We need a clamp that hangs on a small paving machine and lays concrete block paving a whole layer at a time. It picks the layer off the pallet, squares it up and sets it down against the finished paving. The buyers are paving contractors who run their own machines and pay for their own repairs, so anything that wears or gets bent must come off on site with ordinary spanners. Expect up to 300 layers a day, outdoors, in sand, cement dust and rain. We'd build about 200 a year and want the build cost under €7,000.

The layers come as the block works pack them: 720 to 1,050 mm across, about 1,220 mm long, 80 to 160 mm thick and up to 550 kg. Blocks in one layer differ by a millimetre or two and none may drop out. I want twice the squeeze that the layer needs, and a burst hose must not drop it. The stones shouldn't fall more than 60 mm onto the bed, and the row along the finished paving should go down level without a man with a mallet. The width only changes with the type of block, so setting it may take a few minutes.

The clamp must weigh under 320 kg, turning gear included, or our machines run out of lift. The driver needs to turn it at least 130 degrees each way, a quarter turn in 2.5 seconds. A helper steers by hand, with his hands at least 200 mm outside the layer. The boom takes a 60 mm wide eye on a 25 mm pin. It has six hydraulic couplings, 180 bar and 25 to 40 l/min; each circuit can be set lower from the cab. There is no electric supply.

# The design

**What holds loose stones up**

Nothing supports the layer from below. It hangs between two rows of jaws as a flat arch, and the squeeze it needs is weight × span / (8 × rise). The worst case is 550 kg at 1,050 mm. Stones of 160 mm come to about 470 kg there, so this errs on the safe side; they have a rise of 48 mm above the jaws: 5.4 kN × 1.05 / (8 × 0.048) = 14.8 kN. The heaviest 80 mm layer is about 236 kg with a rise of 43 mm, and needs 7.1 kN. Twice the squeeze means at least 29.6 kN.

**Six arms, because stones differ**

One long jaw with two cylinders would be cheaper, but it touches only the longest rows, and the others fall out. I use six arms at 200 mm pitch, each with a 196 mm wide jaw and its own cylinder. All six share one oil line, so each jaw stops on its own stones with the same force. Spring steel strips link neighbouring moving jaws.

Each moving jaw hangs on a lever. A pivot up at the frame beams would stand 341 mm above the grip, and 5.0 kN a jaw would put 10.2 kN m into the frame. I pivot the lever low, just above a horizontal arm tube, 149 mm above the grip. A strut runs from the lever's top to the rear of the same tube. The squeeze closes within the arm and stays out of the frame.

**Oil for force, springs for safety**

The grip circuit is set to 85 bar. A 30 mm bore with a 16 mm through rod gives 506 mm² × 8.5 MPa = 4.3 kN. A compression spring behind the rod adds 1.5 kN. The strut works on 129 mm against the jaw's 149 mm, so each jaw presses with 5.0 kN, about 30 kN in all. That is 2.0 times the need; 65 bar would give 25 kN, or only 1.7 times.

The springs alone give 8 kN, which holds any 80 mm layer with no oil. Heavier layers depend on a pilot-operated check valve on every grip cylinder. Opening works against 2.3 kN of spring, and the oil's 4.3 kN manages that. At 300 layers a day the spring cycles between 600 and 890 MPa, so it is shot-peened valve spring wire.

**Setting the width**

A hydraulic width setting would need more cylinders and valves for a job done once per block type. For the cost aim I use an M10 spindle in each arm, turned with a hand crank or a cordless drill. The inner arms slide in precision tube and still overlap by 286 mm at the widest setting. There a fixed jaw bends its 25 × 45 × 3 tube with 5.0 kN × 109 mm = 0.55 kN m, or about 139 MPa. The second and fifth inner arms also carry rest buffers and docking rollers, so they are solid 25 × 45 bar, bored for the spindle.

**Squaring the sides**

Two side rails push the layer together lengthwise. Half of a 550 kg layer slides at about 1.6 kN with a friction of 0.6. The rails must clear the pallet and the neighbouring stones, so they park above the frame, half a turn away. A cylinder on a plain crank cannot turn 180 degrees; a rocker and a link can. A 32 mm cylinder pulls 10.9 kN at 180 bar on an effective 62 mm, which gives 670 N m, or about 2 kN at the rail.

**Meeting the finished paving**

Two polyamide rollers run on the finished paving and set the height. The fixed jaws pass 5 mm above it, so an 80 mm layer hangs 52 mm above its bed. On 160 mm stones the jacks and buffers let the clamp sit 5 mm lower, to gain rise for the arch, and the fall is 57 mm. Sitting 20 mm lower would ease the squeeze, but the stones would fall 72 mm. As the jaws open, a sprung bar pushes the last row down. Its two springs give 800 N raised and 360 N on a flush stone. Oil on a 16 mm plunger lifts it with 1.7 kN. Springs do the pressing because their force does not depend on the driver.

**Hanging and turning**

A rigid mount would jam on a sloping pack. Four 8 mm chains let the clamp settle, at about 2 kN a chain. Their lower ends hold sliders, which bolt to the frame at rows of holes 20 mm apart, since the layer's centre moves 165 mm between the narrowest and the widest grip.

The bought rotator gives 350 N m. Layer and clamp have about 185 kg m², so it reaches 90 degrees/s in 0.8 s. A quarter turn takes about 1.8 s, and its stops allow 150 degrees each way.

The side frames, with the tails of their rail rods, sweep out to about 1,020 mm from the middle. With handles of 865 mm the helper would stand in that swing, so they reach 1,200 mm. A man who leans on one with 500 N bends each of its two legs with 250 N × 0.906 m = 227 N m at the socket, or about 206 MPa, so the tube is S355.

**Tube, plate and no dies**

At 200 clamps a year no die pays. The frame is sawn S355 hollow section and laser-cut plate, MAG welded in jigs. This keeps cost and mass down and can be repaired in any workshop. The beams are 15 × 60 mm; at the widest grip, two outer arms at 0.8 kN a bolt bend the rear one with about 39 MPa at the spine. Bolts through the 30 mm square sections pass through sleeves, so the walls are not crushed. Jaw feet are 450 HB wear steel. Bush seats are reamed after welding. Small cut pieces are tumbled and long ones get their edges broken on the mill, so that paint holds and hands are safe.

All plain bushes are PTFE-lined and run dry, because grease would hold the sand. Cylinders, rotator, chains, valves, bushes and buffers are bought.

**Hoses without cables**

Four hoses come down from the boom to a valve block behind the front beam. Two more feed the rotator. The block holds the grip's check valve, a 90 bar relief valve and throttles. Thin hoses run on from cylinder to cylinder. A second block carries a gauge and a small accumulator, which keeps up the grip as the stones bed in. The lines to the tap-down stand in tall loops that follow the width setting.

**Building and repairing it**

The frame is welded first and gets its valve blocks. Each arm is built complete on the bench, lifted between the beams, shimmed at the rear and bolted. Then come ties, jacks, side frames, tap-down, rollers, chains and hoses.

On site, the tap-down comes off first, as its bar runs under all six arms. An arm then comes out downward after its beam bolts, strap, cross bar, tie, strips and hoses are undone. A jaw comes off with four M12 bolts, a moving one after its strips are undone too.

**Check against the brief**

- 550 kg, 720 to 1,050 mm across, 1,220 mm long: met by calculation. Each chain takes 2 kN of its rated 20, nuts stop the width at 720 and 1,050 mm, and the rails close to 1,224 mm, or less by their threaded rods.
- 80 to 160 mm thick: met by calculation. The raised tap-down bar's underside is at 101 mm and the top of a 160 mm layer at 85 mm, which leaves 16 mm; the rubber buffers give only a few millimetres of that under the clamp's weight.
- Twice the squeeze: 2.0 by calculation at the worst layer, to be tested. Stones that bear on each other below their top edges have less rise, and seal friction takes some of the force. If it falls short, the 85 bar and the relief setting must go up, and the arms be calculated again.
- Burst hose: to be tested. Springs hold 80 mm layers with a margin of only 1.1; heavier ones rely on the check valves.
- Uneven blocks: to be tested. Each jaw spans about two rows; if the shorter one slips, the jaws need faces that give. Missed for herringbone edge stones that end at a gap: no jaw grips them, so the model's layer leaves them out, to be laid by hand. Whether layers can be packed without them is a question to the buyer, still unanswered.
- Fall of 60 mm: met for 80 mm stones (52 mm), to be tested for 160 mm stones. The clamp sits 5 mm lower on these, which gives 52 + 5 = 57 mm; whether the buffers give less than the other 3 mm is to be measured.
- Last row level: to be tested. Springs and weight press with 434 N on a flush stone, against 402 N from 20 bar of back pressure, so the return line must stay free.
- Mass under 320 kg: about 280 kg by estimate, to be weighed. That is over my own working budget of 244 kg.
- Turning: 150 degrees met; 1.8 s by calculation. The handles turn on a radius of about 1,290 mm. Whether the boom holds the clamp that far from the machine is to be checked, and the helper must stand outside this circle while the driver turns the clamp.
- Hands 200 mm clear: met, 575 mm. The helper must hold the handle by its outer tube, whose near side is 167 mm outside the swing of the side frames.
- Boom eye: met, 60 mm wide with a 25 mm bore. Couplings: six, as on the boom, but the buyer must still tell us whether his fit ISO 7241, 1/4 inch. Nothing is electric.
- 300 layers a day: missed at the welds between the inner tubes and their end plates, otherwise to be tested. The grip spring's estimated fatigue factor is 1.2, and only 1.06 if the jaws are always closed empty. With 14 MPa from the jaw's pull along the tube, the welds take 153 MPa at every layer. Fillet welds round the end of a rectangular tube bear about 36 MPa two million times, so these last about 2,000,000 × (36 / 153)³ = 26,000 layers, or three months. The four tubes must give way to bored bar, bevelled and welded through as on the second and fifth arms. That brings the stress down to 0.55 kN m / 8,090 mm³, or about 67 MPa (74 MPa with the pull), and adds about 10 kg, for 290 kg in all. The model still has the tubes, and the life of the bars' welds is to be tested. So are the spindles and sliding tubes in sand, cement dust and rain; they have no wipers, and need them if they jam.
- Width setting in a few minutes: to be timed over the whole range. Each spindle then needs 330 / 1.5 = 220 turns, so by hand all six take about 11 minutes at two turns a second. A change of 100 mm takes a little over 3 minutes. The arms must be cranked in turn, or the tap-down bar meets the buffers. A straight 8 mm hexagon bar for a cordless drill, 600 mm long, must therefore come with the crank, and isn't in the model yet: 1,320 turns at 400 a minute take 3.3 minutes, plus the changes from arm to arm and moving the two sliders, on six M10 bolts, which are to be timed. The drill's clutch must be set low, or it jams the spindles on their stop nuts and wrenches the wrist.
- Site repair: partly missed. Bolted pieces come off with ordinary spanners and hexagon keys. Worn bushes are pressed in, so a draw bolt with sleeves and an internal puller, not drawn so far, must come with the clamp, to change them with spanners. Bent welded pieces are sold as whole bolt-on groups, but the main frame is one weldment and needs a workshop if it gets bent. That stays open: the beams must become bolt-on pieces, unless the buyer, who hasn't been heard on it, allows the workshop.
- €7,000: not costed; parts and labour must be priced before release. Hand-cranked width, stock sections and one shared grip line serve it.

design.py (build123d, millimetres) builds the pieces and their assembly, and ends with product, the parts list, where each made piece names the folder of its shop programs. Its other words: bodies: what moves as one, the first standing still; joins: how the copies of a body hold; joints: a tree, each at 0 in the pose drawn; stops: copies that meet at the end of a range; loops: pins that close a linkage; couples: gears, screws, belts and cables; springs: their two ends; cables: drawn only; order: each copy with the way it comes from, and how far; show: about six seconds of the product at work; stands: false if it is held, hung or bolted down; mounted: what a wall, door or bench holds; bends: pressed aside as the other moves; carries: the load of its use; yearly: how many are made in a year; spec: the ratings, loads, sizes and flows of such a product; drives: what moves each axis; tools: tool points with their payload. Part 1 of 4:

FILE: design.py
"""Six-arm hydraulic clamp that lifts, squares and lays a whole layer of pavers."""

import math
from functools import cache

from build123d import *


# x runs along the jaws, y from the moving to the fixed jaws, z up from the underside of the pavers.
# Sections are (width, height, wall) and pipes (outside, wall)
SIDES = (-1, 1)
CORNER = 1.5  # outer corner radius of a hollow section, in walls
CLEAR = {6: 6.6, 8: 9, 10: 11, 12: 13, 16: 17}  # clearance holes
PIN_PLAY = 0.3  # a pin in a laser-cut hole
EDGE = 0.8  # lead-in chamfer of turned pieces
EDGE_BREAK = 0.4  # cut edges that a hand meets are broken before welding and coating: small pieces in the tumbler, long ones on the mill
BUSH_PRESS = 0.05  # a wrapped bush is this much larger than its reamed H7 seat; all are PTFE-lined and run dry, as grease would hold the sand

# Paver layer
MODULE, JOINT, PAVER_H, COLUMNS, ROWS = 102, 2, 80, 12, 8
LAYER_TOP, GRIP, LAYER_DROP = PAVER_H, ROWS * MODULE, 100
MID_Y = 380  # the clamp hangs over the middle of the layer

# Main frame
PITCH = 200
ARMS_X = [(k - 2.5) * PITCH for k in range(6)]
FRONT_Y, REAR_Y = -15, 645  # inner faces of the beams
BEAM_T, BEAM_H, BEAM_Z, BEAM_END, BEAM_TAPER, EAR_H = 15, 60, 370, 665, (560, 600), 50
BEAM_TOP, BEAM_BOTTOM, BEAM_BOLT_Z = BEAM_Z + BEAM_H / 2, BEAM_Z - BEAM_H / 2, 355
SPINE, SPINE_X = (30, 60, 5), 165
SQUARE = (30, 30, 3)  # hangers, posts, uprights and bridges
SQ = SQUARE[0]
CRUSH, CRUSH_L, CRUSH_PLAY = {10: (16, 2.5), 12: (18, 2.5)}, SQ - SQUARE[2], 0.5  # sleeves that keep bolts from crushing a tube
SIDE_TUBE_X, SIDE_TUBE_Z = 535, 355
BRACE_D, BRACE_Y, BRACE_ANGLE = 16, 25, 30
POST_Y, POST_TOP, CROSS_TUBE_Z = 250, 545, 495
BULKHEAD_T, BULKHEAD_H, BULKHEAD_Y, EAR_R = 12, 50, 531, 22
BULKHEAD_HOLES = [(x, SIDE_TUBE_Z) for x in (SPINE_X + SQ, SIDE_TUBE_X)]  # hold it on the mill; the outer one also vents the side tube
PLATE_T = 6  # lugs, straps, rockers and sliders
BALANCE_T, BALANCE_Y, BALANCE_Z = 10, (175, 670), (523, 608)
BALANCE_X = SPINE_X + SQ / 2 + BALANCE_T / 2
BALANCE_HOLES, BALANCE_STEP, BALANCE_ROW_Z, BALANCE_SLOT_Z, BALANCE_SLOT = 19, 20, 590, 562, (270, 640)
SLIDER_W, SLIDER_Z, SLIDER_BOLT = 150, (548, 646), 40

# Clamp arms
ARM_Z, PIVOT_Z = 147, 178
# The sliding sections of arms and jacks are EN 10305-5 precision tube, within 0.3, with the inside seam scarfed; their play of 0.5 a side has room for the powder coat.
OUTER, INNER = (30, 50, 2), (25, 45, 3)
SHIM = (30, 45, 3)  # the arms go in between the beams with this gap, which is then shimmed as found
HANGER_Y = REAR_Y - SHIM[2]  # back of the rear hangers
ARM_SHOE, TIE_Y, TIE_Z, TIE_LUG, TIE_ROD_L = (30, 55), 230, 185, (24, 5), 270
ARM_BOTTOM, ARM_TOP = ARM_Z - OUTER[1] / 2, ARM_Z + OUTER[1] / 2
HANGER_TOP, STRAP_Z, STRAP_W, CROSS_BAR_Z, CROSS_BAR = 432, 417, 26, 235, (40, 8)
BOSS_D, BOSS_PLAY, BOSS_L, LEVER_BUSH = 20, 0.2, 43, (12, 14, 40)
STRUT_Y, STRUT_Z, LUG_R, LUG_FOOT = 590, 193, 14, (24, 50)
INNER_L, NUT_T, HOLDER_T = 700, 15, 12  # the standard inner arm
INNER_BAR_BORE, INNER_BAR_R = 20, 1  # the two inner arms that the clamp is set down on are bright bar, bored for the spindle
WIDTH_RANGE = (720 - GRIP, 1050 - GRIP)
END_PLATE_X, WIDE_PLATE_X, END_PLATE_H, JAW_OFFSET, CRANK_HOLE = (-20, 48), (-20, 106), 108, 18, 19
SPINDLE_L, SPINDLE_Y, SPINDLE_PITCH, END_PLAY = 720, -32, 1.5, 0.2  # M10
HEAD_D, HEAD_L, HEAD_GRIP, HEAD_THREAD, SOCKET_L, SOCKET_PLAY, SOCKET_MOUTH, CRANK_AF, TAP_DRILL_M10 = 16, 32, 12, 15, 12, 0.1, 13, 8, 8.5
REST, REST_X, REST_L, REST_BUFFER_Y, REST_BUFFER, BUFFER_ROD_L = (60, 40, 4), 72, 455, 400, (60, 20, 10), 120  # the buffers' rods are M12, grade 8.8, and end below the side cylinders' swing

# Levers and jaws; u points to the pavers and v up the jaw, from the pivot
LEVER_OPEN, LEVER_T, LEVER_GAP = 12, 5, 44
EYE_UV, EYE_R = (55, 130), 17
HOLDER_U, HOLDER_V, HOLDER_W = -40, (-100, 28), 60
LEVER_TOE, LEVER_HEEL = 14, 27
FLANGE_R, FLANGE_W, FLANGE_SPAN, FLANGE_TAPER = 5, 16, (6, 104), (24, 10)
STIFFENER_END, STIFFENER_R = (-25, -50), 13
UPRIGHT, FOOT_T, FOOT_W, FOOT_V = (15, 30, 170), 10, 196, -162
MOVING_REACH, FIXED_REACH, FIXED_BACK = HOLDER_T - HOLDER_U, 50, 76
LAYER_Y = (FOOT_V + FOOT_T) * math.sin(math.radians(LEVER_OPEN))  # the moving jaws' edge
HOLDER_Y = LAYER_Y + GRIP + FIXED_REACH
INNER_Y = HOLDER_Y - HOLDER_T - INNER_L
JAW_BOLT_X, JAW_BOLT_Z = 15, (78, 150)
FIXED_FOOT_Z = ARM_Z - sum(JAW_BOLT_Z) / 2
CLAMP_BAR, STACK, DISCS = (60, 26, 12), (28, 12.2, 9), 6
LIP, LIP_L, LIP_SETBACK, FIXED_SHOULDER = (10, 18), 70, 5, 28
STRIP_T, STRIP_W, STRIP_SPAN, STRIP_SCREWS = 0.8, 16, (7, 200), (15, 28)

# Struts, measured from the rear pin: a spring tube with the grip cylinder in its mouth
# Oil (4.3 kN at 85 bar) and spring (1.5 kN) press each jaw with 5.0 kN, 30.1 kN in all. Loose pavers hang between the jaws as a flat arch.
# At 1050 mm the heaviest layer of 80 mm pavers, 236 kg on a rise of 43 mm, needs 7.1 kN, which the springs give alone (8 kN).
# 550 kg are pavers of 160 mm or more; jacks and buffers go up 5 mm for these, and on a rise of 48 mm they need 14.8 kN: a factor of 2.0.
STRUT_SHORT, GRIP_STROKE = 487, 80
SPRING_TUBE, SPRING_TUBE_S, SPIGOT_D, SPIGOT_L = (45, 2), (25, 320), 40.6, 16
BARREL_SCREW_S, TUBE_DRAIN_S = 310, 45
STRUT_STUB, STRUT_COLLAR, SPRING_SEAT_S = (28, 14), 5, 27
GRIP_BORE, GRIP_ROD, GRIP_BARREL_END, GRIP_CHAMBER_S, GRIP_PISTON = 30, 16, 450, 325, 20
GRIP_BARREL_D, GRIP_EYE_D, GRIP_VALVE = 40, 24, (26, 26, 45)
GRIP_PORTS_S, TEE_H, TEE_W, NIPPLE_D = (420, 332), 34, 22, 14
SPRING_PLATE, SPRING_HUB, SPRING_PLATE_S = (39, 4), (24, 8), 218  # the plate's hub reaches into the spring
SPRING_PLATE_L = SPRING_PLATE[1] + SPRING_HUB[1]
# The spring works at every laying cycle, from 600 MPa on the pavers to 890 MPa wide open: shot-peened valve spring wire bears that for good, with a factor of 1.2.
GRIP_SPRING = {"wire": 6.5, "outer": 39, "active_coils": 23, "free_length": 290, "grade": "EN 10270-2 VDSiCr, 1760 MPa", "shot_peened": True}  # 23 N/mm, and 2.3 kN with the jaw wide open

# Side frames and their linkage, as on the right side
SIDE_X, SIDE_LEAN, SIDE_SWING = 640, 16.5, 180
PIVOT_TUBE, PLUG_FLANGE, PLUG_SPIGOT, SIDE_PLAY = (40, 40, 5), (44, 5), (29.6, 20), 1
AXLE_D, AXLE_FIT, AXLE_THREAD, AXLE_DRILLED, BUSH = 20, 0.06, 24, 29, (20, 23, 20)
KEEPER = (36, 5)
UPRIGHTS_Y, RAIL_Z = (140, 566, 622), 692
TOP_BAR, TOP_BAR_Y, RAIL_RODS_Y, RAIL_ROD_L, ROD_HOLE = (40, 25, 3), (-60, 745), (-40, 725), 160, 16.5
RAIL, RAIL_L, RAIL_SLOT, RAIL_BOSS = (50, 25, 2.5), 1050, 10, (22, 20)  # the rail's slot is milled
RAIL_X = 2 * SIDE_X - COLUMNS * MODULE / 2 - RAIL[0] / 2
# With the frame down the cylinder works on an arm of 62 mm: 670 N m, or 2.05 kN at the rail, where half of a 550 kg layer slides at 1.6 kN.
# The crank sits at the foot of the middle upright, close to the rear bush, so that the link bends the pivot tube little.
LINKAGE_Y, ROCKER_PIVOT, SIDE_ANCHOR = UPRIGHTS_Y[1], (SIDE_TUBE_X, 405), (40, 285)
CRANK_R, CRANK_ANGLE, CRANK_T, CRANK_RING, KNEE_R = 100, 40, 15, 37, 17
ROCKER_L, ROCKER_RING, ROCKER_WAIST, TAIL_L, TAIL_ANGLE, TAIL_R, HUB = 160, 24, (100, -8, 16), 70, 195, 14, (30, 4)
LINK_L, LINK_T, LINK_BOW, LINK_GAP, LINK_SPACER, LINK_BUSH, BOW_R = 145, 10, 12, 16, (52, 14), (16, 18), 100
ROCKER_GAP = LINK_GAP + 2 * LINK_T + 1
SIDE_BORE, SIDE_ROD, SIDE_FULL_STROKE, SIDE_BARREL, SIDE_CHAMBER_S, SIDE_PISTON, SIDE_PORTS_S = 32, 16, 240, (40, 30, 338), 42, 25, (52, 76)
YOKE_H, YOKE_TONGUE, SPRING_ANCHOR = 52, 22, (215, 435)
SPRING_PIN, SIDE_SPRING_STEP, GROOVE = (12, 96), 34, (4.15, 1)
SIDE_SPRING = {"wire": 3, "outer": 24, "active_coils": 70, "free_length": 255}
LIMITER_X, LIMITER_DROP, LIMITER_L, LIMITER_BOLTS, CAP_T, STOP_D, STOP_STUD = 525, 20, 120, (25, 70), 10, 30, 28

# Handles
HANDLE, HANDLE_R, HANDLE_W, HANDLE_REACH = (26.9, 2.6), 70, 667, 1200  # the helper stands outside the side frames' swing, which ends at 1020
SOCKET, SOCKET_LENGTH, HANDLE_SEAT, HANDLE_BOLT, PAD, PAD_T, SOCKET_DRAIN = (33.7, 2.9), 128, 25, 100, (60, 50), 10, 8
HANDLE_FOOT, HANDLE_KNEE = (215, -15, BEAM_TOP + PAD_T), (632, -103, 938)

# Height jacks
JACK_X, JACK_Y, JACK_RANGE, BRIDGE_END = 196, 124, (-55, 5), 216  # the feet go down for thin pavers and up for thick ones, which would fall too far if they went up more
SLEEVE, SLEEVE_L, LEG, JACK_FOOT, JACK_ROD_L = (30, 30, 2), 180, (25, 25, 2.5), (90, 8), 160  # legs and feet
POINTER = (56, 95, 4)

# Tap-down
TAP_Y, TAP_X, TAP_STROKE = 792, 250, 80  # the bar ends 7 mm below the finished paving that the rollers stand on
TAP_BAR, TAP_BAR_Y, TAP_BAR_Z = (20, 1140), 742, 111
TAP_SHOE, RISER_H, TAP_BASE_T, TAP_BASE_Y, TAP_WAVE = (40, 10), 15, 12, (757, 820), 12
SADDLE, SADDLE_BOLT, SADDLE_PLAY = (70, 30, 10), 21.5, 1  # the left saddle clamps its arm; the right one stands on sleeves, and its arm slides through
TAP_BASE_Z = ARM_Z + INNER[1] / 2 + 2 * SADDLE[2]
SPRING_CUP, CUP_BORE, CUP_EAR_R = (40, 85), (34, 75), 28
GUIDE_Z = TAP_BASE_Z + CUP_BORE[1]
GUIDE_L, TAP_BRIDGE_Z, TAP_BRIDGE_L = 205, 570, 740
TAP_BORE, TAP_ROD, TAP_COLLAR, TAP_BARREL, TAP_VALVE, TAP_PORTS_X, TAP_PORT_Z = 25, 16, (20, 20), (35, 200), (54, 24, 28), (30, 58), 60
TAP_SPRING = {"wire": 3.5, "outer": 31, "active_coils": 24, "free_length": 250, "grade": "EN 10270-2 VDSiCr, 1910 MPa", "shot_peened": True}

# Docking rollers
ROLLER, ROLLER_YZ, FORK_LEAN = (70, 64), (976, 63), 15
FORK, FORK_GAP, FORK_H, FORK_R, FORK_TAIL, FORK_HOLE = (8, 35), 66, 200, 16, 18, 12.2
FORK_WEB_S, FORK_WEB_HOLE = 42, 16.5
ROLLER_NUT, ROLLER_NUT_S, ROLLER_ARM_T, ROLLER_ARM_H = (30, 40), 90, 12, 26

# Suspension
CHAIN_WIRE, CHAIN_PITCH, CHAIN_WIDTH, CHAIN_LINKS, CHAIN_Y = 8, 24, 10.4, 8, 55  # EN 818-2, grade 8: 2 t a leg
CHAIN_TOP, CHAIN_SEAT, CHAIN_BOLT, SWAY, TILT = 882, 0.3, 12, 10, 10
SHACKLE_DROP, SHACKLE_PIN, SHACKLE_EYE, SHACKLE_W, SHACKLE_NECK = 36, 10, (28, 8), 23, 19
CHAIN_L = CHAIN_LINKS * CHAIN_PITCH - CHAIN_WIDTH - (CHAIN_LINKS - 1) * CHAIN_SEAT
CHAIN_BOTTOM = CHAIN_TOP - 2 * SHACKLE_DROP - CHAIN_L
CHEEK_T, CHEEK_R, CHEEK_HUMP, CHEEK_FOOT, HANG_Z, HANG_PIN_D = 10, 17, 30, 100, 914, 25
CLEVIS_GAP, CLEVIS_T, CLEVIS_L, CLEVIS_BLOCK = BALANCE_T, 8, 55, (33, 26)  # a plate inside each cheek's end puts the chain's bolt in double shear
CHEEK_GAP = 2 * CHAIN_Y + CLEVIS_GAP
WEB_X, WEB_T, HANG_BOSS = 110, 8, (35, 4.5)
ROTATOR, ROTATOR_Z, ROTATOR_SHAFT, ROTATOR_EYE, ROTATOR_PORT = (140, 92), 960, 50, (1078, 28, 60), (54, 20)
ROTATOR_SWING, ROTATOR_DOG, ROTATOR_VALVE = 150, (36, 62, 12), (24, 64, 24)  # its end stop, from and to a radius, and how high

# Hydraulics
BLOCK, BLOCK_Z, BLOCK_SCREW_X = (90, 70, 180), 186, 14
# Each line has a cell in the main block, with its valve at (x, z) and its inlet above it: side frames down, grip, release, side frames up.
# Fittings stand 40 mm apart or more, so that each can be turned with its neighbours in place.
COLUMN_X, TIERS, PORT_RISE, GRIP_LINE, RELEASE_LINE, ELBOW_SPLAY = 25, (20, 100), 40, 1, 2, 40
CELLS = [(-COLUMN_X, TIERS[1]), (-COLUMN_X, TIERS[0]), (COLUMN_X, TIERS[0]), (COLUMN_X, TIERS[1])]
RELIEF_Z = TIERS[0] + PORT_RISE / 2
PILOT_DEPTH, INLET_DEPTH, OUTLET_DEPTH, GALLERY, PASSAGE, PILOT = 15.5, 27, 44, 7, 6, 5  # from the front face, and diameters
# Tapped bores: thread, pitch and the thread's depth, then diameter and depth of each step
PORT = (14, 1.5, 15, (12.5, 18))  # ISO 9974, M14 x 1.5
CAVITY = (16, 1.5, 11, (14.5, 19), (13, 31), (11, 37))  # three-port cartridge cavity: pilot, inlet, outlet at the nose
PLUG_SEAT, SCREW_HOLE = (8, 1, 10, (7, 12)), (8, 1.25, 18, (6.8, 22))  # for DIN 906 plugs, and M8 screws
TAP_BLOCK, TAP_BLOCK_Z, TAP_BLOCK_SCREW_Z, TAP_GALLERY_Z, TAP_THROTTLE_X, ACCUMULATOR_X = (150, 40, 100), 340, 15, 45, -45, 62
GAUGE, ACCUMULATOR, NECK_L = (50, 26), (64, 78), 18  # across, and deep or high
FITTING_L, ELBOW_L, VALVE_L, STUD_L, PLUG_L, SEAL_LAND = 26, 32, 10, 12, 8, 4
CAP_L, CAP_THREAD, HOSE_END_L, UNION_AF = 14, 8, 24, 17  # hose ends and blanking caps on the grip cylinders
SUPPLY_HOSE, LINE_HOSE, HOSE_SAG, ROTATOR_LINE_X = 14, 10, 25, 260
BOOM_Z, COUPLING_X, COUPLING_PITCH, COUPLING_L = 1190, 30, 44, 45
BUNDLE = [(-12, -12), (-12, 12), (12, -12), (12, 12)]  # the four supply hoses about their middle
BUNDLE_RISE, BUNDLE_ROUTE = 380, [(-120, -40, 505), (-245, 125, 590), (-245, 290, 655), (-205, MID_Y, 765), (-160, MID_Y, CHAIN_TOP)]  # passes outside the left jack's crank
BUNDLE_X = [-COLUMN_X, -2 * COLUMN_X, 2 * COLUMN_X, COLUMN_X]  # where each rises in front of the beam
BOW_X, BOW_Z = -195, 1250  # the hoses loop over to their couplings, with slack for the rotator's turn
ROTATOR_LINE = [(50, 0, 48), (145, 0, 38)]  # from the port
# Ways of the hoses from the main block's outlets, low and high: the side that each goes to, and points on its way
OUTLET_WAYS = [
    (1, (-10, 290, 330), (85, 480, 390)), (-1, (-45, 200, 365), (-116, 490, 385)),
    (1, (-18, 170, 222), (2, 250, 275)), (-1, (-22, 170, 252), (-12, 245, 288)),
    (1, (32, 125, 215), (18, 170, 285)), (-1, (15, 125, 265), (-12, 165, 308)),
    (-1, (12, 250, 345), (-70, 460, 385)), (1, (42, 200, 365), (92, 490, 405))]
TAP_LINE, PILOT_LINE = [(-20, 300, 160), (0, 560, 205)], [(25, 300, 160), (22, 490, 235), (20, 515, 400)]
TAP_LOOP = [(-80, 615, 610), (-20, 675, 690), (35, 740, 590), (35, 745, 430)]
PILOT_LOOP = [(25, 545, 580), (75, 650, 680), (100, 735, 580), (80, 745, 430)]

# Setting crank, and the bar for filler stones on the right side
FILLER_X, FILLER_Y, FILLER_Z, FILLER_POSTS_Y, FILLER_POST, FILLER_PAD = 595, (150, 520), 165, (205, 440), (50, 8), (100, 40)
FILLER_SLOT, STONE_BOLTS_Y = (60, 11), (275, 340)
CRANK_SHANK, CRANK_THROW, CRANK_GRIP, CRANK_BEND, CRANK_Y, CRANK_TURN = 550, 65, 120, 12, 620, 140  # its throw turns behind the docking rollers at the widest grip
CRANK_HOLDER, CRANK_HOLDER_Z = (20, 4.5, 115), 540  # keeps the stowed crank's tip above the thickest pavers

# Standard parts by thread: across flats, bolt head, nut, lock nut
HEX = {8: (13, 5.3, 6.8, 9.2), 10: (16, 6.4, 8.4, 11.4), 12: (18, 7.5, 10.8, 14.4), 16: (24, 10, 14.8, 19.6)}
COARSE, SHORT_THREAD = {6: 1, 8: 1.25, 10: 1.5, 12: 1.75, 16: 2}, {12: 20.5, 16: 24.5}
LOCK_NUT_M10, THIN_NUT, WASHER_M10, WASHER_M12 = HEX[10][3], {10: 5, 12: 6}, (10.5, 20, 2), (13, 24, 2.5)

X, Y, Z = Vector(1, 0, 0), Vector(0, 1, 0), Vector(0, 0, 1)
UP = (Align.CENTER, Align.CENTER, Align.MIN)
DOWN = (Align.CENTER, Align.CENTER, Align.MAX)


def polar(r, angle, centre=(0, 0)):
    return centre[0] + r * math.cos(math.radians(angle)), centre[1] + r * math.sin(math.radians(angle))


def bearing(a, b):
    """Direction from a to b, in degrees."""
    return math.degrees(math.atan2(b[1] - a[1], b[0] - a[0]))


def corner_angle(a, b, opposite):
    """Angle of a triangle between its sides a and b."""
    return math.degrees(math.acos((a * a + b * b - opposite * opposite) / (2 * a * b)))


# The gripper arm as a triangle of lever, strut and arm tube
LEVER_PIVOT, STRUT_PIN, LEVER_ARM = (0, PIVOT_Z), (STRUT_Y, STRUT_Z), math.hypot(*EYE_UV)
EYE = polar(LEVER_ARM, bearing((0, 0), EYE_UV) - LEVER_OPEN, LEVER_PIVOT)
STRUT_L = math.dist(EYE, STRUT_PIN)
GRIP_OUT = STRUT_L - STRUT_SHORT
GRIP_RANGE = (-GRIP_OUT, GRIP_STROKE - GRIP_OUT)
GRIP_SPRING_L = SPRING_PLATE_S + GRIP_OUT - SPRING_SEAT_S
ROD_SHOULDER_S = SPRING_PLATE_S + GRIP_OUT + SPRING_PLATE[1]


def lever_angle(stroke):
    """How far the lever opens when the rod runs out by stroke."""
    base = math.dist(LEVER_PIVOT, STRUT_PIN)
    return corner_angle(LEVER_ARM, base, STRUT_L) - corner_angle(LEVER_ARM, base, STRUT_L + stroke)


def linkage(swing):
    """Crank pin and knee of the right side frame, swung down by so many degrees."""
    pin = polar(CRANK_R, CRANK_ANGLE - swing, (SIDE_X, BEAM_Z))
    return pin, polar(ROCKER_L, bearing(ROCKER_PIVOT, pin) - corner_angle(ROCKER_L, math.dist(ROCKER_PIVOT, pin), LINK_L), ROCKER_PIVOT)


CRANK_PIN, KNEE = linkage(0)
SIDE_LONG = math.dist(KNEE, SIDE_ANCHOR)
SIDE_STROKE = SIDE_LONG - math.dist(linkage(SIDE_SWING)[1], SIDE_ANCHOR)  # a little short of the full stroke, so that the limiter ends the swing
ROCKER_ANGLE = bearing(ROCKER_PIVOT, KNEE)
TAIL = polar(TAIL_L, ROCKER_ANGLE + TAIL_ANGLE, ROCKER_PIVOT)
HOOK_SEAT = SPRING_PIN[0] / 2 - GROOVE[1] + SIDE_SPRING["wire"] / 2
SIDE_SPRING_L = math.dist(SPRING_ANCHOR, TAIL) + 2 * HOOK_SEAT
TOP_BAR_RISE = RAIL_Z - TOP_BAR[1] / 2 - BEAM_Z
TOP_BAR_X = SIDE_X - TOP_BAR_RISE * math.tan(math.radians(SIDE_LEAN))
UPRIGHT_L = TOP_BAR_RISE / math.cos(math.radians(SIDE_LEAN)) - PIVOT_TUBE[1] / 2
PIVOT_TUBE_Y = (FRONT_Y + SIDE_PLAY + PLUG_FLANGE[1], REAR_Y - SIDE_PLAY - PLUG_FLANGE[1])
HUB_Y = (BULKHEAD_Y + BULKHEAD_T / 2 + SIDE_PLAY, REAR_Y - SIDE_PLAY)
SIDE_AXLE_L, ROCKER_AXLE_L = REAR_Y - FRONT_Y + 2 * BEAM_T + END_PLAY, REAR_Y + BEAM_T - BULKHEAD_Y + BULKHEAD_T / 2 + END_PLAY
HANG_PIN_L = CHEEK_GAP + 2 * CHEEK_T + END_PLAY
# The ball of the limiter's stop meets the rear upright when the side frame is down.
STOP_S = (polar(math.dist((SIDE_X, BEAM_Z), (LIMITER_X, CROSS_BAR_Z)), bearing((LIMITER_X, CROSS_BAR_Z), (SIDE_X, BEAM_Z)) - SIDE_LEAN)[0] - SQ / 2 - STOP_D / 2) / math.cos(math.radians(SIDE_LEAN + LIMITER_DROP))
HANDLE_LEG = Vector(HANDLE_KNEE) - Vector(HANDLE_FOOT)
HANDLE_WAY = HANDLE_LEG.normalized()
HANDLE_LEAN, HANDLE_ACROSS = HANDLE_WAY.get_angle(Z), Z.cross(HANDLE_WAY).normalized()
JACK_NUT_TOP = BEAM_TOP - END_PLAY - LOCK_NUT_M10 - JACK_RANGE[1]
LEG_L = JACK_NUT_TOP - LAYER_TOP - JACK_FOOT[1]
TAP_SHOE_Z, TAP_DECK, TAP_BRIDGE_BOTTOM = TAP_BAR_Z + TAP_BAR[0] / 2 + RISER_H, TAP_BASE_Z + TAP_BASE_T, TAP_BRIDGE_Z - SQ / 2
TAP_SPRING_L, GUIDE_ROD_L = GUIDE_Z - TAP_SHOE_Z - TAP_SHOE[1], TAP_BRIDGE_BOTTOM - TAP_SHOE_Z - TAP_SHOE[1]


# ---- Sketches and features that many pieces share

def hollow(section):
    """A rectangular hollow section."""
    w, h, wall = section
    with BuildSketch() as s:
        RectangleRounded(w, h, CORNER * wall)
        RectangleRounded(w - 2 * wall, h - 2 * wall, (CORNER - 1) * wall, mode=Mode.SUBTRACT)
    return s.sketch


def ring(outside, inside):
    with BuildSketch() as s:
        Circle(outside / 2)
        Circle(inside / 2, mode=Mode.SUBTRACT)
    return s.sketch


def pipe(section):
    return ring(section[0], section[0] - 2 * section[1])


def hexagon(af):
    with BuildSketch() as s:
        RegularPolygon(af / 2, 6, major_radius=False)
    return s.sketch


def tangent(a, b):
    """Ends of the line from circle a to circle b, each (x, y, r), with circles of positive r on its left."""
    normal = bearing(a, b) - math.degrees(math.acos((a[2] - b[2]) / math.dist(a[:2], b[:2])))
    return polar(a[2], normal, a), polar(b[2], normal, b)


def belt(*circles):
    """The outline that a belt makes round circles (x, y, r), anticlockwise; r is 0 at a sharp corner and negative in a hollow."""
    runs = [tangent(a, b) for a, b in zip(circles, circles[1:] + circles[:1])]
    with BuildSketch() as s:
        with BuildLine():
            for before, run, circle in zip(runs[-1:] + runs, runs, circles):
                if circle[2]:
                    TangentArc(before[1], run[0], tangent=Vector(before[1]) - Vector(before[0]))
                Line(*run)
        make_face()
    return s.sketch


def holes(d, *points, way=Z):
    """Holes right through the piece."""
    with Locations(*[Plane(Vector(p), z_dir=way) for p in points]):
        Hole(d / 2)


def blind(d, depth, *points, way=Z):
    """Holes from a face that looks along way."""
    with Locations(*[Plane(Vector(p), z_dir=way) for p in points]):
        Cylinder(d / 2, depth, align=DOWN, mode=Mode.SUBTRACT)


def drilled(d, depth, point, way):
    """A blind hole that ends in the drill's point."""
    revolve(Plane(Vector(point), z_dir=way).location * turned((0, 0), (0, -depth - 0.3 * d), (d / 2, -depth), (d / 2, 0)), Axis(Vector(point), way), mode=Mode.SUBTRACT)


def stud(d, length, point, way=Z):
    with Locations(Plane(Vector(point), z_dir=way)):
        Cylinder(d / 2, length, align=UP)


def valve_head(point, way, af=19):
    """The hexagon of a cartridge valve that comes fitted in a bought unit."""
    extrude(Plane(Vector(point), z_dir=way).location * hexagon(af), VALVE_L - 3, dir=way)


def sleeved_holes(thread, *points, way, size=SQ):
    """Bolt holes across a hollow section, opened for a sleeve in the wall that looks along way."""
    holes(CLEAR[thread], *points, way=way)
    blind(CRUSH[thread][0] + CRUSH_PLAY, size / 2, *[Vector(p) + way * size / 2 for p in points], way=way)


def block(w, h, t, r, centre=(0, 0)):
    """A plate with round corners."""
    with BuildSketch() as s:
        with Locations(centre):
            RectangleRounded(w, h, r)
    extrude(s.sketch, t)


def turned(*points):
    """The half section of a turned piece, from (radius, z) points."""
    with BuildSketch(Plane.XZ) as s:
        Polygon(*points, align=None)
    return s.sketch


# ---- Main frame

def beam_outline():
    half = [(BEAM_TAPER[0], BEAM_H / 2), (BEAM_TAPER[1], EAR_H / 2), (BEAM_END, EAR_H / 2)]
    top = [(-x, z) for x, z in half[::-1]] + half
    with BuildSketch() as s:
        Polygon(*[(x, BEAM_Z - z) for x, z in top], *[(x, BEAM_Z + z) for x, z in top[::-1]], align=None)
        fillet([v for v in s.vertices() if abs(v.X) > BEAM_TAPER[1] + 1], 6)
    return s.sketch


@cache
def make_front_beam():
    with BuildPart() as p:
        extrude(beam_outline(), BEAM_T)
        holes(CLEAR[12], *[(x, BEAM_BOLT_Z) for x in ARMS_X])
        holes(AXLE_D + PIN_PLAY, *[(s * SIDE_X, BEAM_Z) for s in SIDES])
        holes(CLEAR[8], *[(s * BLOCK_SCREW_X, BEAM_BOLT_Z) for s in SIDES])
    return p.part


@cache
def make_rear_beam():
    with BuildPart() as p:
        with BuildSketch():
            add(beam_outline())
            with Locations(*[(s * ROCKER_PIVOT[0], ROCKER_PIVOT[1]) for s in SIDES]):
                Circle(EAR_R)
        extrude(amount=BEAM_T)
        holes(CLEAR[12], *[(x, BEAM_BOLT_Z) for x in ARMS_X])
        holes(AXLE_D + PIN_PLAY, *[(s * x, z) for s in SIDES for x, z in ((SIDE_X, BEAM_Z), ROCKER_PIVOT)])
        holes(CLEAR[8], *[(s * BLOCK_SCREW_X, TAP_BLOCK_Z + TAP_BLOCK_SCREW_Z) for s in SIDES])
    return p.part


@cache
def make_spine():
    with BuildPart() as p:
        extrude(hollow(SPINE), REAR_Y - FRONT_Y)
        holes(CLEAR[10], (0, 0, JACK_Y - FRONT_Y), way=Y)
    return p.part


@cache
def make_side_tube():
    with BuildPart() as p:
        extrude(hollow(SQUARE), BULKHEAD_Y - BULKHEAD_T / 2 - FRONT_Y)
        sleeved_holes(10, *[(0, 0, y - FRONT_Y) for y in FILLER_POSTS_Y], way=-Y)
    return p.part


@cache
def make_bulkhead():
    root, top = SPINE_X + SQ / 2, BEAM_BOTTOM + BULKHEAD_H
    with BuildPart() as p:
        extrude(belt((root, BEAM_BOTTOM, 0), (SIDE_TUBE_X + EAR_R - 5, BEAM_BOTTOM + 5, 5), (*ROCKER_PIVOT, EAR_R), (SIDE_TUBE_X - 3 * EAR_R, top + 30, -30), (root, top, 0)), BULKHEAD_T)
        holes(AXLE_D + PIN_PLAY, ROCKER_PIVOT)
        holes(CLEAR[6], *BULKHEAD_HOLES)
    return p.part


BRACE_L = (BULKHEAD_Y - BULKHEAD_T / 2 - BRACE_Y) / math.cos(math.radians(BRACE_ANGLE))


@cache
def make_diagonal_brace():
    """Mitred against the spine and the bulkhead."""
    with BuildPart() as p:
        stud(BRACE_D, BRACE_L + 4 * BRACE_D, (0, 0, -2 * BRACE_D))
        split(bisect_by=Plane.XY.rotated((0, 90 - BRACE_ANGLE, 0)))
        split(bisect_by=Plane.XY.offset(BRACE_L).rotated((0, -BRACE_ANGLE, 0)), keep=Keep.BOTTOM)
    return p.part


VENT = 5  # lets air and water out of a tube that is welded shut


@cache
def make_post():
    with BuildPart() as p:
        extrude(hollow(SQUARE), POST_TOP - BEAM_TOP)
        holes(VENT, (0, 0, SQ / 2), way=X)
    return p.part


@cache
def make_cross_tube():
    with BuildPart() as p:
        extrude(hollow(SQUARE), 2 * SPINE_X - SQ)
        blind(VENT, SQ / 2, (SQ / 2, 0, SPINE_X - SQ / 2), way=X)
    return p.part


@cache
def make_yoke_plate():
    """Ties the rear posts together, and anchors both side cylinders and their springs."""
    ax, az = SIDE_ANCHOR
    half = [(ax, az, YOKE_TONGUE), (ax + YOKE_TONGUE + 15, BEAM_TOP - 15, -15), (SPRING_ANCHOR[0] + 10, BEAM_TOP + 8, 8), (SPRING_ANCHOR[0] + 10, BEAM_TOP + YOKE_H - 8, 8)]
    with BuildPart() as p:
        extrude(belt(*half, *[(-x, z, r) for x, z, r in half[::-1]]), PLATE_T)
        holes(16 + PIN_PLAY, *[(s * ax, az) for s in SIDES])
        holes(SPRING_PIN[0] + PIN_PLAY, *[(s * SPRING_ANCHOR[0], SPRING_ANCHOR[1]) for s in SIDES])
    return p.part


@cache
def make_balance_plate():
    """The row of holes lets the chains be moved over the load's centre of gravity."""
    (y0, y1), (z0, z1) = BALANCE_Y, BALANCE_Z
    with BuildPart() as p:
        with BuildSketch():
            with Locations(((y0 + y1) / 2, (z0 + z1) / 2)):
                RectangleRounded(y1 - y0, z1 - z0, 6)
            with Locations((MID_Y + 2 * BALANCE_STEP, BALANCE_ROW_Z)):
                with GridLocations(BALANCE_STEP, 0, BALANCE_HOLES, 1):
                    Circle(CLEAR[10] / 2, mode=Mode.SUBTRACT)
            with Locations((sum(BALANCE_SLOT) / 2, BALANCE_SLOT_Z)):
                SlotCenterToCenter(BALANCE_SLOT[1] - BALANCE_SLOT[0], CLEAR[10], mode=Mode.SUBTRACT)
        extrude(amount=BALANCE_T)
    return p.part


SLIDER_BOLTS = [(MID_Y - SLIDER_BOLT, BALANCE_ROW_Z), (MID_Y + SLIDER_BOLT, BALANCE_ROW_Z), (MID_Y, BALANCE_SLOT_Z)]
CHAIN_FEET = [(MID_Y + s * CHAIN_Y, CHAIN_BOTTOM) for s in SIDES]


@cache
def make_slider_plate():
    with BuildPart() as p:
        block(SLIDER_W, SLIDER_Z[1] - SLIDER_Z[0], PLATE_T, 14, (MID_Y, sum(SLIDER_Z) / 2))
        holes(CLEAR[10], *SLIDER_BOLTS)
        holes(CHAIN_BOLT + PIN_PLAY, *CHAIN_FEET)
    return p.part


@cache
def make_socket_pad():
    with BuildPart() as p:
        block(*PAD, PAD_T, 8)
    return p.part


@cache
def make_handle_socket():
    with BuildPart() as p:
        with BuildSketch(Plane.XY.offset(-SOCKET[0])):
            add(pipe(SOCKET))
        extrude(amount=SOCKET_LENGTH + SOCKET[0])
        split(bisect_by=Plane.XY.rotated((0, -HANDLE_LEAN, 0)))
        holes(CLEAR[8], (0, 0, HANDLE_BOLT), way=Y)
        holes(VENT, (0, 0, SOCKET_DRAIN), way=Y)
    return p.part


def handle_path(side):
    """Corners of the handle's centre line, from its front foot."""
    front = [HANDLE_WAY * HANDLE_SEAT, HANDLE_LEG, HANDLE_LEG + X * (HANDLE_REACH - HANDLE_KNEE[0])]
    return [Vector(side * v.X, v.Y, v.Z) for v in front + [v + Y * HANDLE_W for v in front[::-1]]]


@cache
def make_right_handle():
    with BuildPart() as p:
        with BuildLine() as path:
            FilletPolyline(*handle_path(1), radius=HANDLE_R)
        with BuildSketch(Plane(handle_path(1)[0], z_dir=HANDLE_WAY)):
            add(pipe(HANDLE))
        sweep(path=path.wire())
        for y in (0, HANDLE_W):
            blind(CLEAR[8], 2 * HANDLE[0], HANDLE_WAY * HANDLE_BOLT + Y * y + HANDLE_ACROSS * HANDLE[0], way=HANDLE_ACROSS)
    return p.part


@cache
def make_left_handle():
    with BuildPart() as p:
        add(mirror(make_right_handle(), Plane.YZ, mode=Mode.PRIVATE))
    return p.part


def crush_sleeve(thread, length=CRUSH_L):
    with BuildPart() as p:
        extrude(pipe(CRUSH[thread]), length)
    return p.part


@cache
def make_crush_sleeve_m10():
    return crush_sleeve(10)


@cache
def make_crush_sleeve_m12():
    return crush_sleeve(12)


@cache
def make_crank_holder():
    with BuildPart() as p:
        extrude(pipe(CRANK_HOLDER), CRANK_HOLDER[2])
    return p.part


CRANK_PATH = [(0, 0, -CRANK_SHANK), (0, 0, 0), (CRANK_THROW, 0, 0), (CRANK_THROW, 0, CRANK_GRIP)]
CRANK_SEAT = CRANK_BEND - math.sqrt((CRANK_BEND - CRANK_AF / math.sqrt(3)) ** 2 - (CRANK_BEND - CRANK_HOLDER[0] / 2 + CRANK_HOLDER[1]) ** 2)  # it hangs by its bend in the holder's mouth


@cache
def make_setting_crank():
    """Hexagon bar, 8 mm across flats as an ISO 2936 key."""
    with BuildPart() as p:
        with BuildLine() as path:
            FilletPolyline(*CRANK_PATH, radius=CRANK_BEND)
        with BuildSketch(Plane.XY.offset(-CRANK_SHANK)):
            add(hexagon(CRANK_AF))
        sweep(path=path.wire())
    return p.part


# ---- Clamp arms

@cache
def make_outer_tube():
    with BuildPart() as p:
        extrude(hollow(OUTER), HANGER_Y - SQ / 2)
    return p.part


@cache
def make_front_hanger():
    with BuildPart() as p:
        extrude(hollow(SQUARE), HANGER_TOP - ARM_BOTTOM)
        holes(BOSS_D, (0, 0, PIVOT_Z - ARM_BOTTOM), way=X)
        holes(WASHER_M10[0], (0, 0, ARM_Z - ARM_BOTTOM), way=Y)
        sleeved_holes(10, (0, 0, STRAP_Z - ARM_BOTTOM), way=Y)
        sleeved_holes(12, (0, 0, BEAM_BOLT_Z - ARM_BOTTOM), way=Y)
    return p.part


@cache
def make_rear_hanger():
    with BuildPart() as p:
        extrude(hollow(SQUARE), BEAM_TOP - ARM_TOP)
        sleeved_holes(12, (0, 0, BEAM_BOLT_Z - ARM_TOP), (0, 0, CROSS_BAR_Z - ARM_TOP), way=-Y)
        blind(VENT, SQ / 2, (0, SQ / 2, 2 * VENT), way=Y)
    return p.part


@cache
def make_beam_shim():
    """Drops over its bolt from above."""
    w, h, t = SHIM
    with BuildPart() as p:
        block(w, h, t, 3, (0, h / 2 - w / 2))
        with BuildSketch():
            with Locations((0, -w / 2)):
                SlotCenterToCenter(w, CLEAR[12], rotation=90)
        extrude(amount=t, mode=Mode.SUBTRACT)
    return p.part


@cache
def make_arm_shoe():
    """Under the front hanger, which drains through it."""
    with BuildPart() as p:
        block(*ARM_SHOE, PLATE_T, 3, (0, (ARM_SHOE[1] - SQ) / 2))
        holes(2 * VENT, (0, 0))
    return p.part


@cache
def make_tie_lug():
    """Each pair of arms is tied together over a spacer."""
    half, drop = TIE_LUG[0] / 2, TIE_Z - ARM_BOTTOM - 3
    with BuildPart() as p:
        extrude(belt((3 - half, 3 - drop, 3), (half - 3, 3 - drop, 3), (0, 0, half)), TIE_LUG[1])
        holes(CLEAR[10], (0, 0))
    return p.part


@cache
def make_tie_spacer():
    return crush_sleeve(10, PITCH + OUTER[0])


@cache
def make_pivot_boss():
    with BuildPart() as p:
        Cylinder((BOSS_D - BOSS_PLAY) / 2, BOSS_L, align=UP)
        holes(LEVER_BUSH[1], (0, 0))
        chamfer(p.edges().filter_by(GeomType.CIRCLE), EDGE / 2)
    return p.part


@cache
def make_strut_lug():
    half, drop = LUG_FOOT
    with BuildPart() as p:
        extrude(belt((3 - half, 3 - drop, 3), (half - 3, 3 - drop, 3), (0, 0, LUG_R)), PLATE_T)
        holes(12 + PIN_PLAY, (0, 0))
    return p.part


@cache
def make_strap():
    with BuildPart() as p:
        with BuildSketch():
            SlotCenterToCenter(PITCH, STRAP_W)
        extrude(amount=PLATE_T)
        holes(CLEAR[10], *[(s * PITCH / 2, 0) for s in SIDES])
    return p.part


LIMITER_HOLES = [polar(s, -LIMITER_DROP, (LIMITER_X, CROSS_BAR_Z)) for s in LIMITER_BOLTS]


@cache
def make_cross_bar():
    """Ties the rear hangers together; its ends turn down to carry the limiters."""
    r = CROSS_BAR[0] / 2
    half = [(LIMITER_X - 5, CROSS_BAR_Z - 2 * r, -r), (*LIMITER_HOLES[1], r), (LIMITER_X, CROSS_BAR_Z, r)]
    with BuildPart() as p:
        extrude(belt(*half, *[(-x, z, radius) for x, z, radius in half[::-1]]), CROSS_BAR[1])
        holes(CLEAR[12], *[(x, CROSS_BAR_Z) for x in ARMS_X])
        holes(CLEAR[10], *[(s * x, z) for s in SIDES for x, z in LIMITER_HOLES])
    return p.part


@cache
def make_inner_tube():
    with BuildPart() as p:
        extrude(hollow(INNER), INNER_L)
    return p.part


@cache
def make_inner_bar():
    """Carries a docking roller and a rest buffer besides its jaw; its tapped front end is the spindle's nut."""
    with BuildPart() as p:
        block(*INNER[:2], INNER_L, INNER_BAR_R)
        blind(INNER_BAR_BORE, INNER_L - NUT_T, (0, 0, INNER_L))
        holes(10, (0, 0))
    return p.part


def tube_plug(section, t):
    """Tapped M10, and welded flush into the end of a hollow section."""
    w, h, wall = section
    with BuildPart() as p:
        block(w - 2 * wall - PIN_PLAY, h - 2 * wall - PIN_PLAY, t, (CORNER - 1) * wall)
        holes(10, (0, 0))
    return p.part


@cache
def make_spindle_nut():
    return tube_plug(INNER, NUT_T)


def end_plate(span):
    """Holds a fixed jaw; the crank reaches the spindle through the hole beside the jaw."""
    with BuildPart() as p:
        block(span[1] - span[0], END_PLATE_H, HOLDER_T, 5, (sum(span) / 2, 0))
        holes(CRANK_HOLE, (0, 0))
        holes(12, *[(JAW_OFFSET + s * JAW_BOLT_X, FIXED_FOOT_Z + z - ARM_Z) for s in SIDES for z in JAW_BOLT_Z])
    return p.part


@cache
def make_end_plate():
    return end_plate(END_PLATE_X)


@cache
def make_wide_end_plate():
    return end_plate(WIDE_PLATE_X)


@cache
def make_rest_tube():
    with BuildPart() as p:
        extrude(hollow(REST), REST_L)
        sleeved_holes(12, (0, 0, REST_BUFFER_Y - (HOLDER_Y - HOLDER_T - REST_L)), way=-Y, size=REST[1])
    return p.part


@cache
def make_buffer_sleeve():
    return crush_sleeve(12, REST[1] - REST[2])


@cache
def make_spindle_head():
    """Screwed onto a spindle, and jammed with a nut where it lies inside an arm; a cone leads the 8 mm crank into its hexagon socket."""
    with BuildPart() as p:
        Cylinder(HEAD_D / 2, HEAD_L, align=UP)
        chamfer(p.edges().filter_by(GeomType.CIRCLE), EDGE)
        with Locations((0, 0, HEAD_L)):
            CounterSinkHole(TAP_DRILL_M10 / 2, SOCKET_MOUTH / 2, counter_sink_angle=90)
        blind(10, HEAD_THREAD, (0, 0), way=-Z)
        with BuildSketch(Plane.XY.offset(HEAD_L)):
            add(hexagon(CRANK_AF + SOCKET_PLAY))
        extrude(amount=-SOCKET_L, mode=Mode.SUBTRACT)
    return p.part


# ---- Levers and jaws

LEVER_OUTLINE = ((HOLDER_U, HOLDER_V[0] + 6, 0), (HOLDER_U + LEVER_TOE - 5, HOLDER_V[0] + 11, 5), (0, 0, LEVER_HEEL), (*EYE_UV, EYE_R), (HOLDER_U, HOLDER_V[1] - 6, 0))
FLANGE_ROOT = tangent(*LEVER_OUTLINE[-2:])[::-1]  # the lever's front edge, from the holder up to the eye
FLANGE_WAY = (Vector(FLANGE_ROOT[1]) - Vector(FLANGE_ROOT[0])).normalized()


def flange_outline():
    """The flat of the flange: along the lever's edge, and out from the bend."""
    (a, b), (foot, head) = FLANGE_SPAN, FLANGE_TAPER
    return [(a, 0), (b, 0), (b - head, FLANGE_W), (a + foot, FLANGE_W)]


@cache
def make_right_lever_plate():
    out, root = Z.cross(FLANGE_WAY), Vector(FLANGE_ROOT[0])
    with BuildPart() as p:
        extrude(belt(*LEVER_OUTLINE), LEVER_T)
        with BuildSketch(Plane(root + FLANGE_WAY * FLANGE_SPAN[0] + Z * (LEVER_T + FLANGE_R), x_dir=out, z_dir=FLANGE_WAY)):
            add(ring(2 * (FLANGE_R + LEVER_T), 2 * FLANGE_R))
            Rectangle(FLANGE_W, FLANGE_W, align=(Align.MIN, Align.MAX), mode=Mode.INTERSECT)
        extrude(amount=FLANGE_SPAN[1] - FLANGE_SPAN[0])
        with BuildSketch(Plane(root + out * (FLANGE_R + LEVER_T) + Z * (LEVER_T + FLANGE_R), x_dir=FLANGE_WAY, z_dir=-out)):
            Polygon(*flange_outline(), align=None)
        extrude(amount=LEVER_T)
        holes(12 + PIN_PLAY, (0, 0), EYE_UV)
    return p.part


@cache
def make_left_lever_plate():
    with BuildPart() as p:
        add(mirror(make_right_lever_plate(), Plane.XY, mode=Mode.PRIVATE))
    return p.part


@cache
def make_lever_stiffener():
    with BuildPart() as p:
        extrude(belt((0, 0, STIFFENER_R + 2), (*STIFFENER_END, STIFFENER_R - 4)), PLATE_T)
        holes(12 + PIN_PLAY, (0, 0))
    return p.part


@cache
def make_jaw_holder():
    with BuildPart() as p:
        block(HOLDER_W, HOLDER_V[1] - HOLDER_V[0], HOLDER_T, 4, (0, sum(HOLDER_V) / 2))
        holes(12, *[(s * JAW_BOLT_X, FOOT_V + z) for s in SIDES for z in JAW_BOLT_Z])
    return p.part


@cache
def make_jaw_upright():
    with BuildPart() as p:
        Box(*UPRIGHT, align=UP)
    return p.part


@cache
def make_moving_jaw():
    with BuildPart() as p:
        block(FOOT_W, UPRIGHT[1] + MOVING_REACH, FOOT_T, 3, (0, (MOVING_REACH - UPRIGHT[1]) / 2))
    return p.part


@cache
def make_jaw_lip():
    with BuildPart() as p:
        Box(*LIP, LIP_L)
        holes(6, *[(0, 0, x) for x in STRIP_SCREWS], way=X)
    return p.part


@cache
def make_fixed_jaw():
    half = [(FIXED_BACK / 2 - 5, 5 - UPRIGHT[1], 5), (FOOT_W / 2 - 5, FIXED_SHOULDER, 5), (FOOT_W / 2 - 3, FIXED_REACH - 3, 3)]
    with BuildPart() as p:
        extrude(belt(*half, *[(-x, y, r) for x, y, r in half[::-1]]), FOOT_T)
    return p.part


@cache
def make_clamp_bar():
    with BuildPart() as p:
        block(*CLAMP_BAR, 4)
        holes(CLEAR[12], *[(s * JAW_BOLT_X, 0) for s in SIDES])
    return p.part


@cache
def make_linking_strip():
    """Reaches from one moving jaw behind the lip of the next; it is long enough to spring back when a jaw finds no stone."""
    with BuildPart() as p:
        block(STRIP_SPAN[1] - STRIP_SPAN[0], STRIP_W, STRIP_T, 3, (sum(STRIP_SPAN) / 2, 0))
        holes(CLEAR[6], *[(x, 0) for x in STRIP_SCREWS])
    return p.part


# ---- Struts

@cache
def make_strut_foot():
    (d, tail), collar, r = STRUT_STUB, SPRING_TUBE_S[0], SPIGOT_D / 2
    with BuildPart() as p:
        revolve(turned((0, -tail), (d / 2 - EDGE, -tail), (d / 2, EDGE - tail), (d / 2, collar - STRUT_COLLAR), (SPRING_TUBE[0] / 2, collar - STRUT_COLLAR),
                       (SPRING_TUBE[0] / 2, collar), (r, collar), (r, SPRING_SEAT_S - EDGE), (r - EDGE, SPRING_SEAT_S), (0, SPRING_SEAT_S)), Axis.Z)
        holes(12, (0, 0), way=X)
    return p.part


@cache
def make_spring_tube():
    with BuildPart() as p:
        extrude(pipe(SPRING_TUBE), SPRING_TUBE_S[1] - SPRING_TUBE_S[0])
        holes(CLEAR[6], (0, 0, BARREL_SCREW_S - SPRING_TUBE_S[0]), way=X)
        blind(VENT, SPRING_TUBE[0] / 2, (0, -SPRING_TUBE[0] / 2, TUBE_DRAIN_S - SPRING_TUBE_S[0]), way=-Y)
    return p.part


@cache
def make_spring_plate():
    """Its hub centres the spring and takes the rod's thread."""
    (d, t), (hub, reach) = SPRING_PLATE, SPRING_HUB
    with BuildPart() as p:
        Cylinder(d / 2, t, align=UP)
        Cylinder(hub / 2, reach, align=DOWN)
        chamfer([e for e in p.edges().filter_by(GeomType.CIRCLE) if e.radius > hub / 2 or e.center().Z < -reach / 2], EDGE)
        holes(10, (0, 0))
    return p.part


def coil(spring, length):
    with BuildPart() as p:
        extrude(pipe((spring["outer"], spring["wire"])), length)
    return p.part


@cache
def make_grip_spring():
    return coil(GRIP_SPRING, GRIP_SPRING_L)

@cache
def make_grip_cylinder_barrel():
    """A pilot-operated check valve sits on the closing port, so the jaw stays shut if a hose bursts; a pipe from the opening port releases it."""
    mouth, (front, rear), tee = SPRING_TUBE_S[1], GRIP_PORTS_S, NIPPLE_D + 2
    with BuildPart() as p:
        stud(SPIGOT_D, SPIGOT_L, (0, 0, mouth - SPIGOT_L))
        stud(SPRING_TUBE[0], GRIP_CHAMBER_S - mouth, (0, 0, mouth))
        stud(GRIP_BARREL_D, GRIP_BARREL_END - mouth, (0, 0, mouth))
        chamfer([e for e in p.edges().filter_by(GeomType.CIRCLE) if abs(e.center().Z - mouth) > SPIGOT_L / 2], 1)
        for s in GRIP_PORTS_S:
            stud(NIPPLE_D - 2, TEE_H, (0, 0, s), Y)
            with Locations((0, TEE_H, s)):
                Box(tee, tee, tee)
            stud(NIPPLE_D, 2 * TEE_W, (-TEE_W, TEE_H, s), X)
        with Locations((0, TEE_H + tee / 2, rear + tee / 2 + 4)):
            Box(*GRIP_VALVE, align=(Align.CENTER, Align.MAX, Align.MIN))
        valve_head((0, TEE_H + tee / 2, rear + tee / 2 + 4 + GRIP_VALVE[2] / 2), Y)
        stud(PASSAGE + 2, front - rear, (0, TEE_H, rear))
        holes(GRIP_ROD + 0.1, (0, 0, mouth))
        blind(GRIP_BORE, GRIP_STROKE + GRIP_PISTON, (0, 0, GRIP_CHAMBER_S), way=-Z)
        for s in SIDES:
            blind(6, 10, (s * SPIGOT_D / 2, 0, BARREL_SCREW_S), way=X * s)
    return p.part


@cache
def make_grip_cylinder_rod():
    with BuildPart() as p:
        stud(10, SPRING_PLATE_L, (0, 0, ROD_SHOULDER_S), -Z)
        stud(GRIP_ROD, STRUT_L - ROD_SHOULDER_S, (0, 0, ROD_SHOULDER_S))
        stud(GRIP_BORE - 0.1, GRIP_PISTON, (0, 0, GRIP_CHAMBER_S + GRIP_OUT))
        stud(GRIP_EYE_D, BOSS_L, (-BOSS_L / 2, 0, STRUT_L), X)
        holes(12, (0, 0, STRUT_L), way=X)
    return p.part


# ---- Side frames

@cache
def make_pivot_tube():
    with BuildPart() as p:
        extrude(hollow(PIVOT_TUBE), PIVOT_TUBE_Y[1] - PIVOT_TUBE_Y[0])
    return p.part


@cache
def make_pivot_plug():
    (d, t), (spigot, length), r = PLUG_FLANGE, PLUG_SPIGOT, BUSH[1] / 2
    with BuildPart() as p:
        revolve(turned((r, EDGE), (r + EDGE, 0), (d / 2 - EDGE, 0), (d / 2, EDGE), (d / 2, t), (spigot / 2, t), (spigot / 2, t + length - EDGE), (spigot / 2 - EDGE, t + length), (r, t + length)), Axis.Z)
    return p.part


@cache
def make_side_upright():
    with BuildPart() as p:
        extrude(hollow(SQUARE), UPRIGHT_L + SQ)
        split(bisect_by=Plane.XY.offset(UPRIGHT_L).rotated((0, SIDE_LEAN, 0)), keep=Keep.BOTTOM)
        blind(VENT, SQ / 2, (-SQ / 2, 0, SQ), way=-X)
    return p.part


@cache
def make_top_bar():
    with BuildPart() as p:
        extrude(hollow(TOP_BAR), TOP_BAR_Y[1] - TOP_BAR_Y[0])
        holes(ROD_HOLE, *[(0, 0, y - TOP_BAR_Y[0]) for y in RAIL_RODS_Y], way=X)
    return p.part


@cache
def make_pressing_rail():
    """C-rail; the slot takes pressure rollers for a running bond, which herringbone does not need."""
    with BuildPart() as p:
        extrude(hollow(RAIL), RAIL_L)
        with Locations((0, 0, RAIL_L / 2)):
            Box(RAIL[0], RAIL_SLOT, RAIL_L, align=(Align.MIN, Align.CENTER, Align.CENTER), mode=Mode.SUBTRACT)
        blind(ROD_HOLE, RAIL[0] / 2, *[(-RAIL[0] / 2, 0, y - TOP_BAR_Y[0]) for y in RAIL_RODS_Y], way=-X)
    return p.part


def tapped_sleeve(size, thread):
    with BuildPart() as p:
        Cylinder(size[0] / 2, size[1], align=UP)
        chamfer(p.edges().filter_by(GeomType.CIRCLE), EDGE / 2)
        holes(thread, (0, 0))
    return p.part


@cache
def make_rail_boss():
    return tapped_sleeve(RAIL_BOSS, 16)


@cache
def make_side_crank():
    """Wraps the pivot tube and butts against both sides of the middle upright."""
    window, turn = PIVOT_TUBE[0] + PIN_PLAY, SIDE_LEAN - CRANK_ANGLE
    with BuildPart() as p:
        with BuildSketch():
            add(belt((0, 0, CRANK_RING), (CRANK_R, 0, KNEE_R + 2)))
            RectangleRounded(window, window, CORNER * PIVOT_TUBE[2], rotation=turn, mode=Mode.SUBTRACT)
            Rectangle(SQ + PIN_PLAY, 2 * CRANK_RING, rotation=turn, align=(Align.CENTER, Align.MIN), mode=Mode.SUBTRACT)
        extrude(amount=CRANK_T)
        holes(LINK_BUSH[1], (CRANK_R, 0))
    return p.part


@cache
def make_link_plate():
    """Bowed, to pass round the pivot tube. It turns on a bush at the knee, and holds the crank's bolt at its other end."""
    with BuildPart() as p:
        extrude(belt((0, 0, KNEE_R + 2), (LINK_L / 2, BOW_R - LINK_BOW - 13, BOW_R), (LINK_L, 0, KNEE_R), (LINK_L / 2, BOW_R - LINK_BOW + 13, -BOW_R)), LINK_T)
        holes(LINK_BUSH[1], (0, 0))
        holes(LINK_BUSH[0], (LINK_L, 0))
    return p.part


@cache
def make_link_spacer():
    with BuildPart() as p:
        Cylinder(LINK_SPACER[1] / 2, LINK_GAP, align=UP)
    return p.part


@cache
def make_rocker_plate():
    """Its waist is set aside, to clear the pivot tube when the frame is up."""
    tail, (x, y, half) = polar(TAIL_L, TAIL_ANGLE), ROCKER_WAIST
    with BuildPart() as p:
        extrude(belt((0, 0, ROCKER_RING), (x, y - half + BOW_R, BOW_R), (ROCKER_L, 0, KNEE_R), (x, y + half + BOW_R, -BOW_R)), PLATE_T)
        extrude(belt((0, 0, ROCKER_RING), (*tail, TAIL_R)), PLATE_T)
        holes(HUB[0] + PIN_PLAY, (0, 0))
        holes(16 + PIN_PLAY, (ROCKER_L, 0))
        holes(SPRING_PIN[0] + PIN_PLAY, tail)
    return p.part


def bushed_tube(length):
    """A tube that is reamed at both ends for a bush."""
    with BuildPart() as p:
        extrude(pipe(HUB), length)
        for mouth, way in (((0, 0), -Z), ((0, 0, length), Z)):
            blind(BUSH[1], BUSH[2], mouth, way=way)
    return p.part


@cache
def make_rocker_hub():
    return bushed_tube(HUB_Y[1] - HUB_Y[0])


def axle(d, length):
    """Bright bar, tapped M10 in its ends."""
    with BuildPart() as p:
        Cylinder(d / 2, length)
        chamfer(p.edges().filter_by(GeomType.CIRCLE), EDGE)
        for s in SIDES:
            blind(10, AXLE_THREAD, (0, 0, s * length / 2), way=Z * s)
            blind(TAP_DRILL_M10, AXLE_DRILLED, (0, 0, s * length / 2), way=Z * s)
    return p.part


@cache
def make_side_axle():
    return axle(AXLE_D, SIDE_AXLE_L)


@cache
def make_rocker_axle():
    return axle(AXLE_D, ROCKER_AXLE_L)


@cache
def make_keeper_disc():
    with BuildPart() as p:
        extrude(ring(KEEPER[0], CLEAR[10]), KEEPER[1])
    return p.part


@cache
def make_spring_pin():
    """The springs hook into its grooves."""
    (d, length), (width, depth) = SPRING_PIN, GROOVE
    with BuildPart() as p:
        Cylinder(d / 2, length)
        chamfer(p.edges().filter_by(GeomType.CIRCLE), EDGE)
        with BuildSketch(*[Plane.XY.offset(k * SIDE_SPRING_STEP) for k in (-1, 0, 1)]):
            add(ring(2 * d, d - 2 * depth))
        extrude(amount=width / 2, both=True, mode=Mode.SUBTRACT)
    return p.part
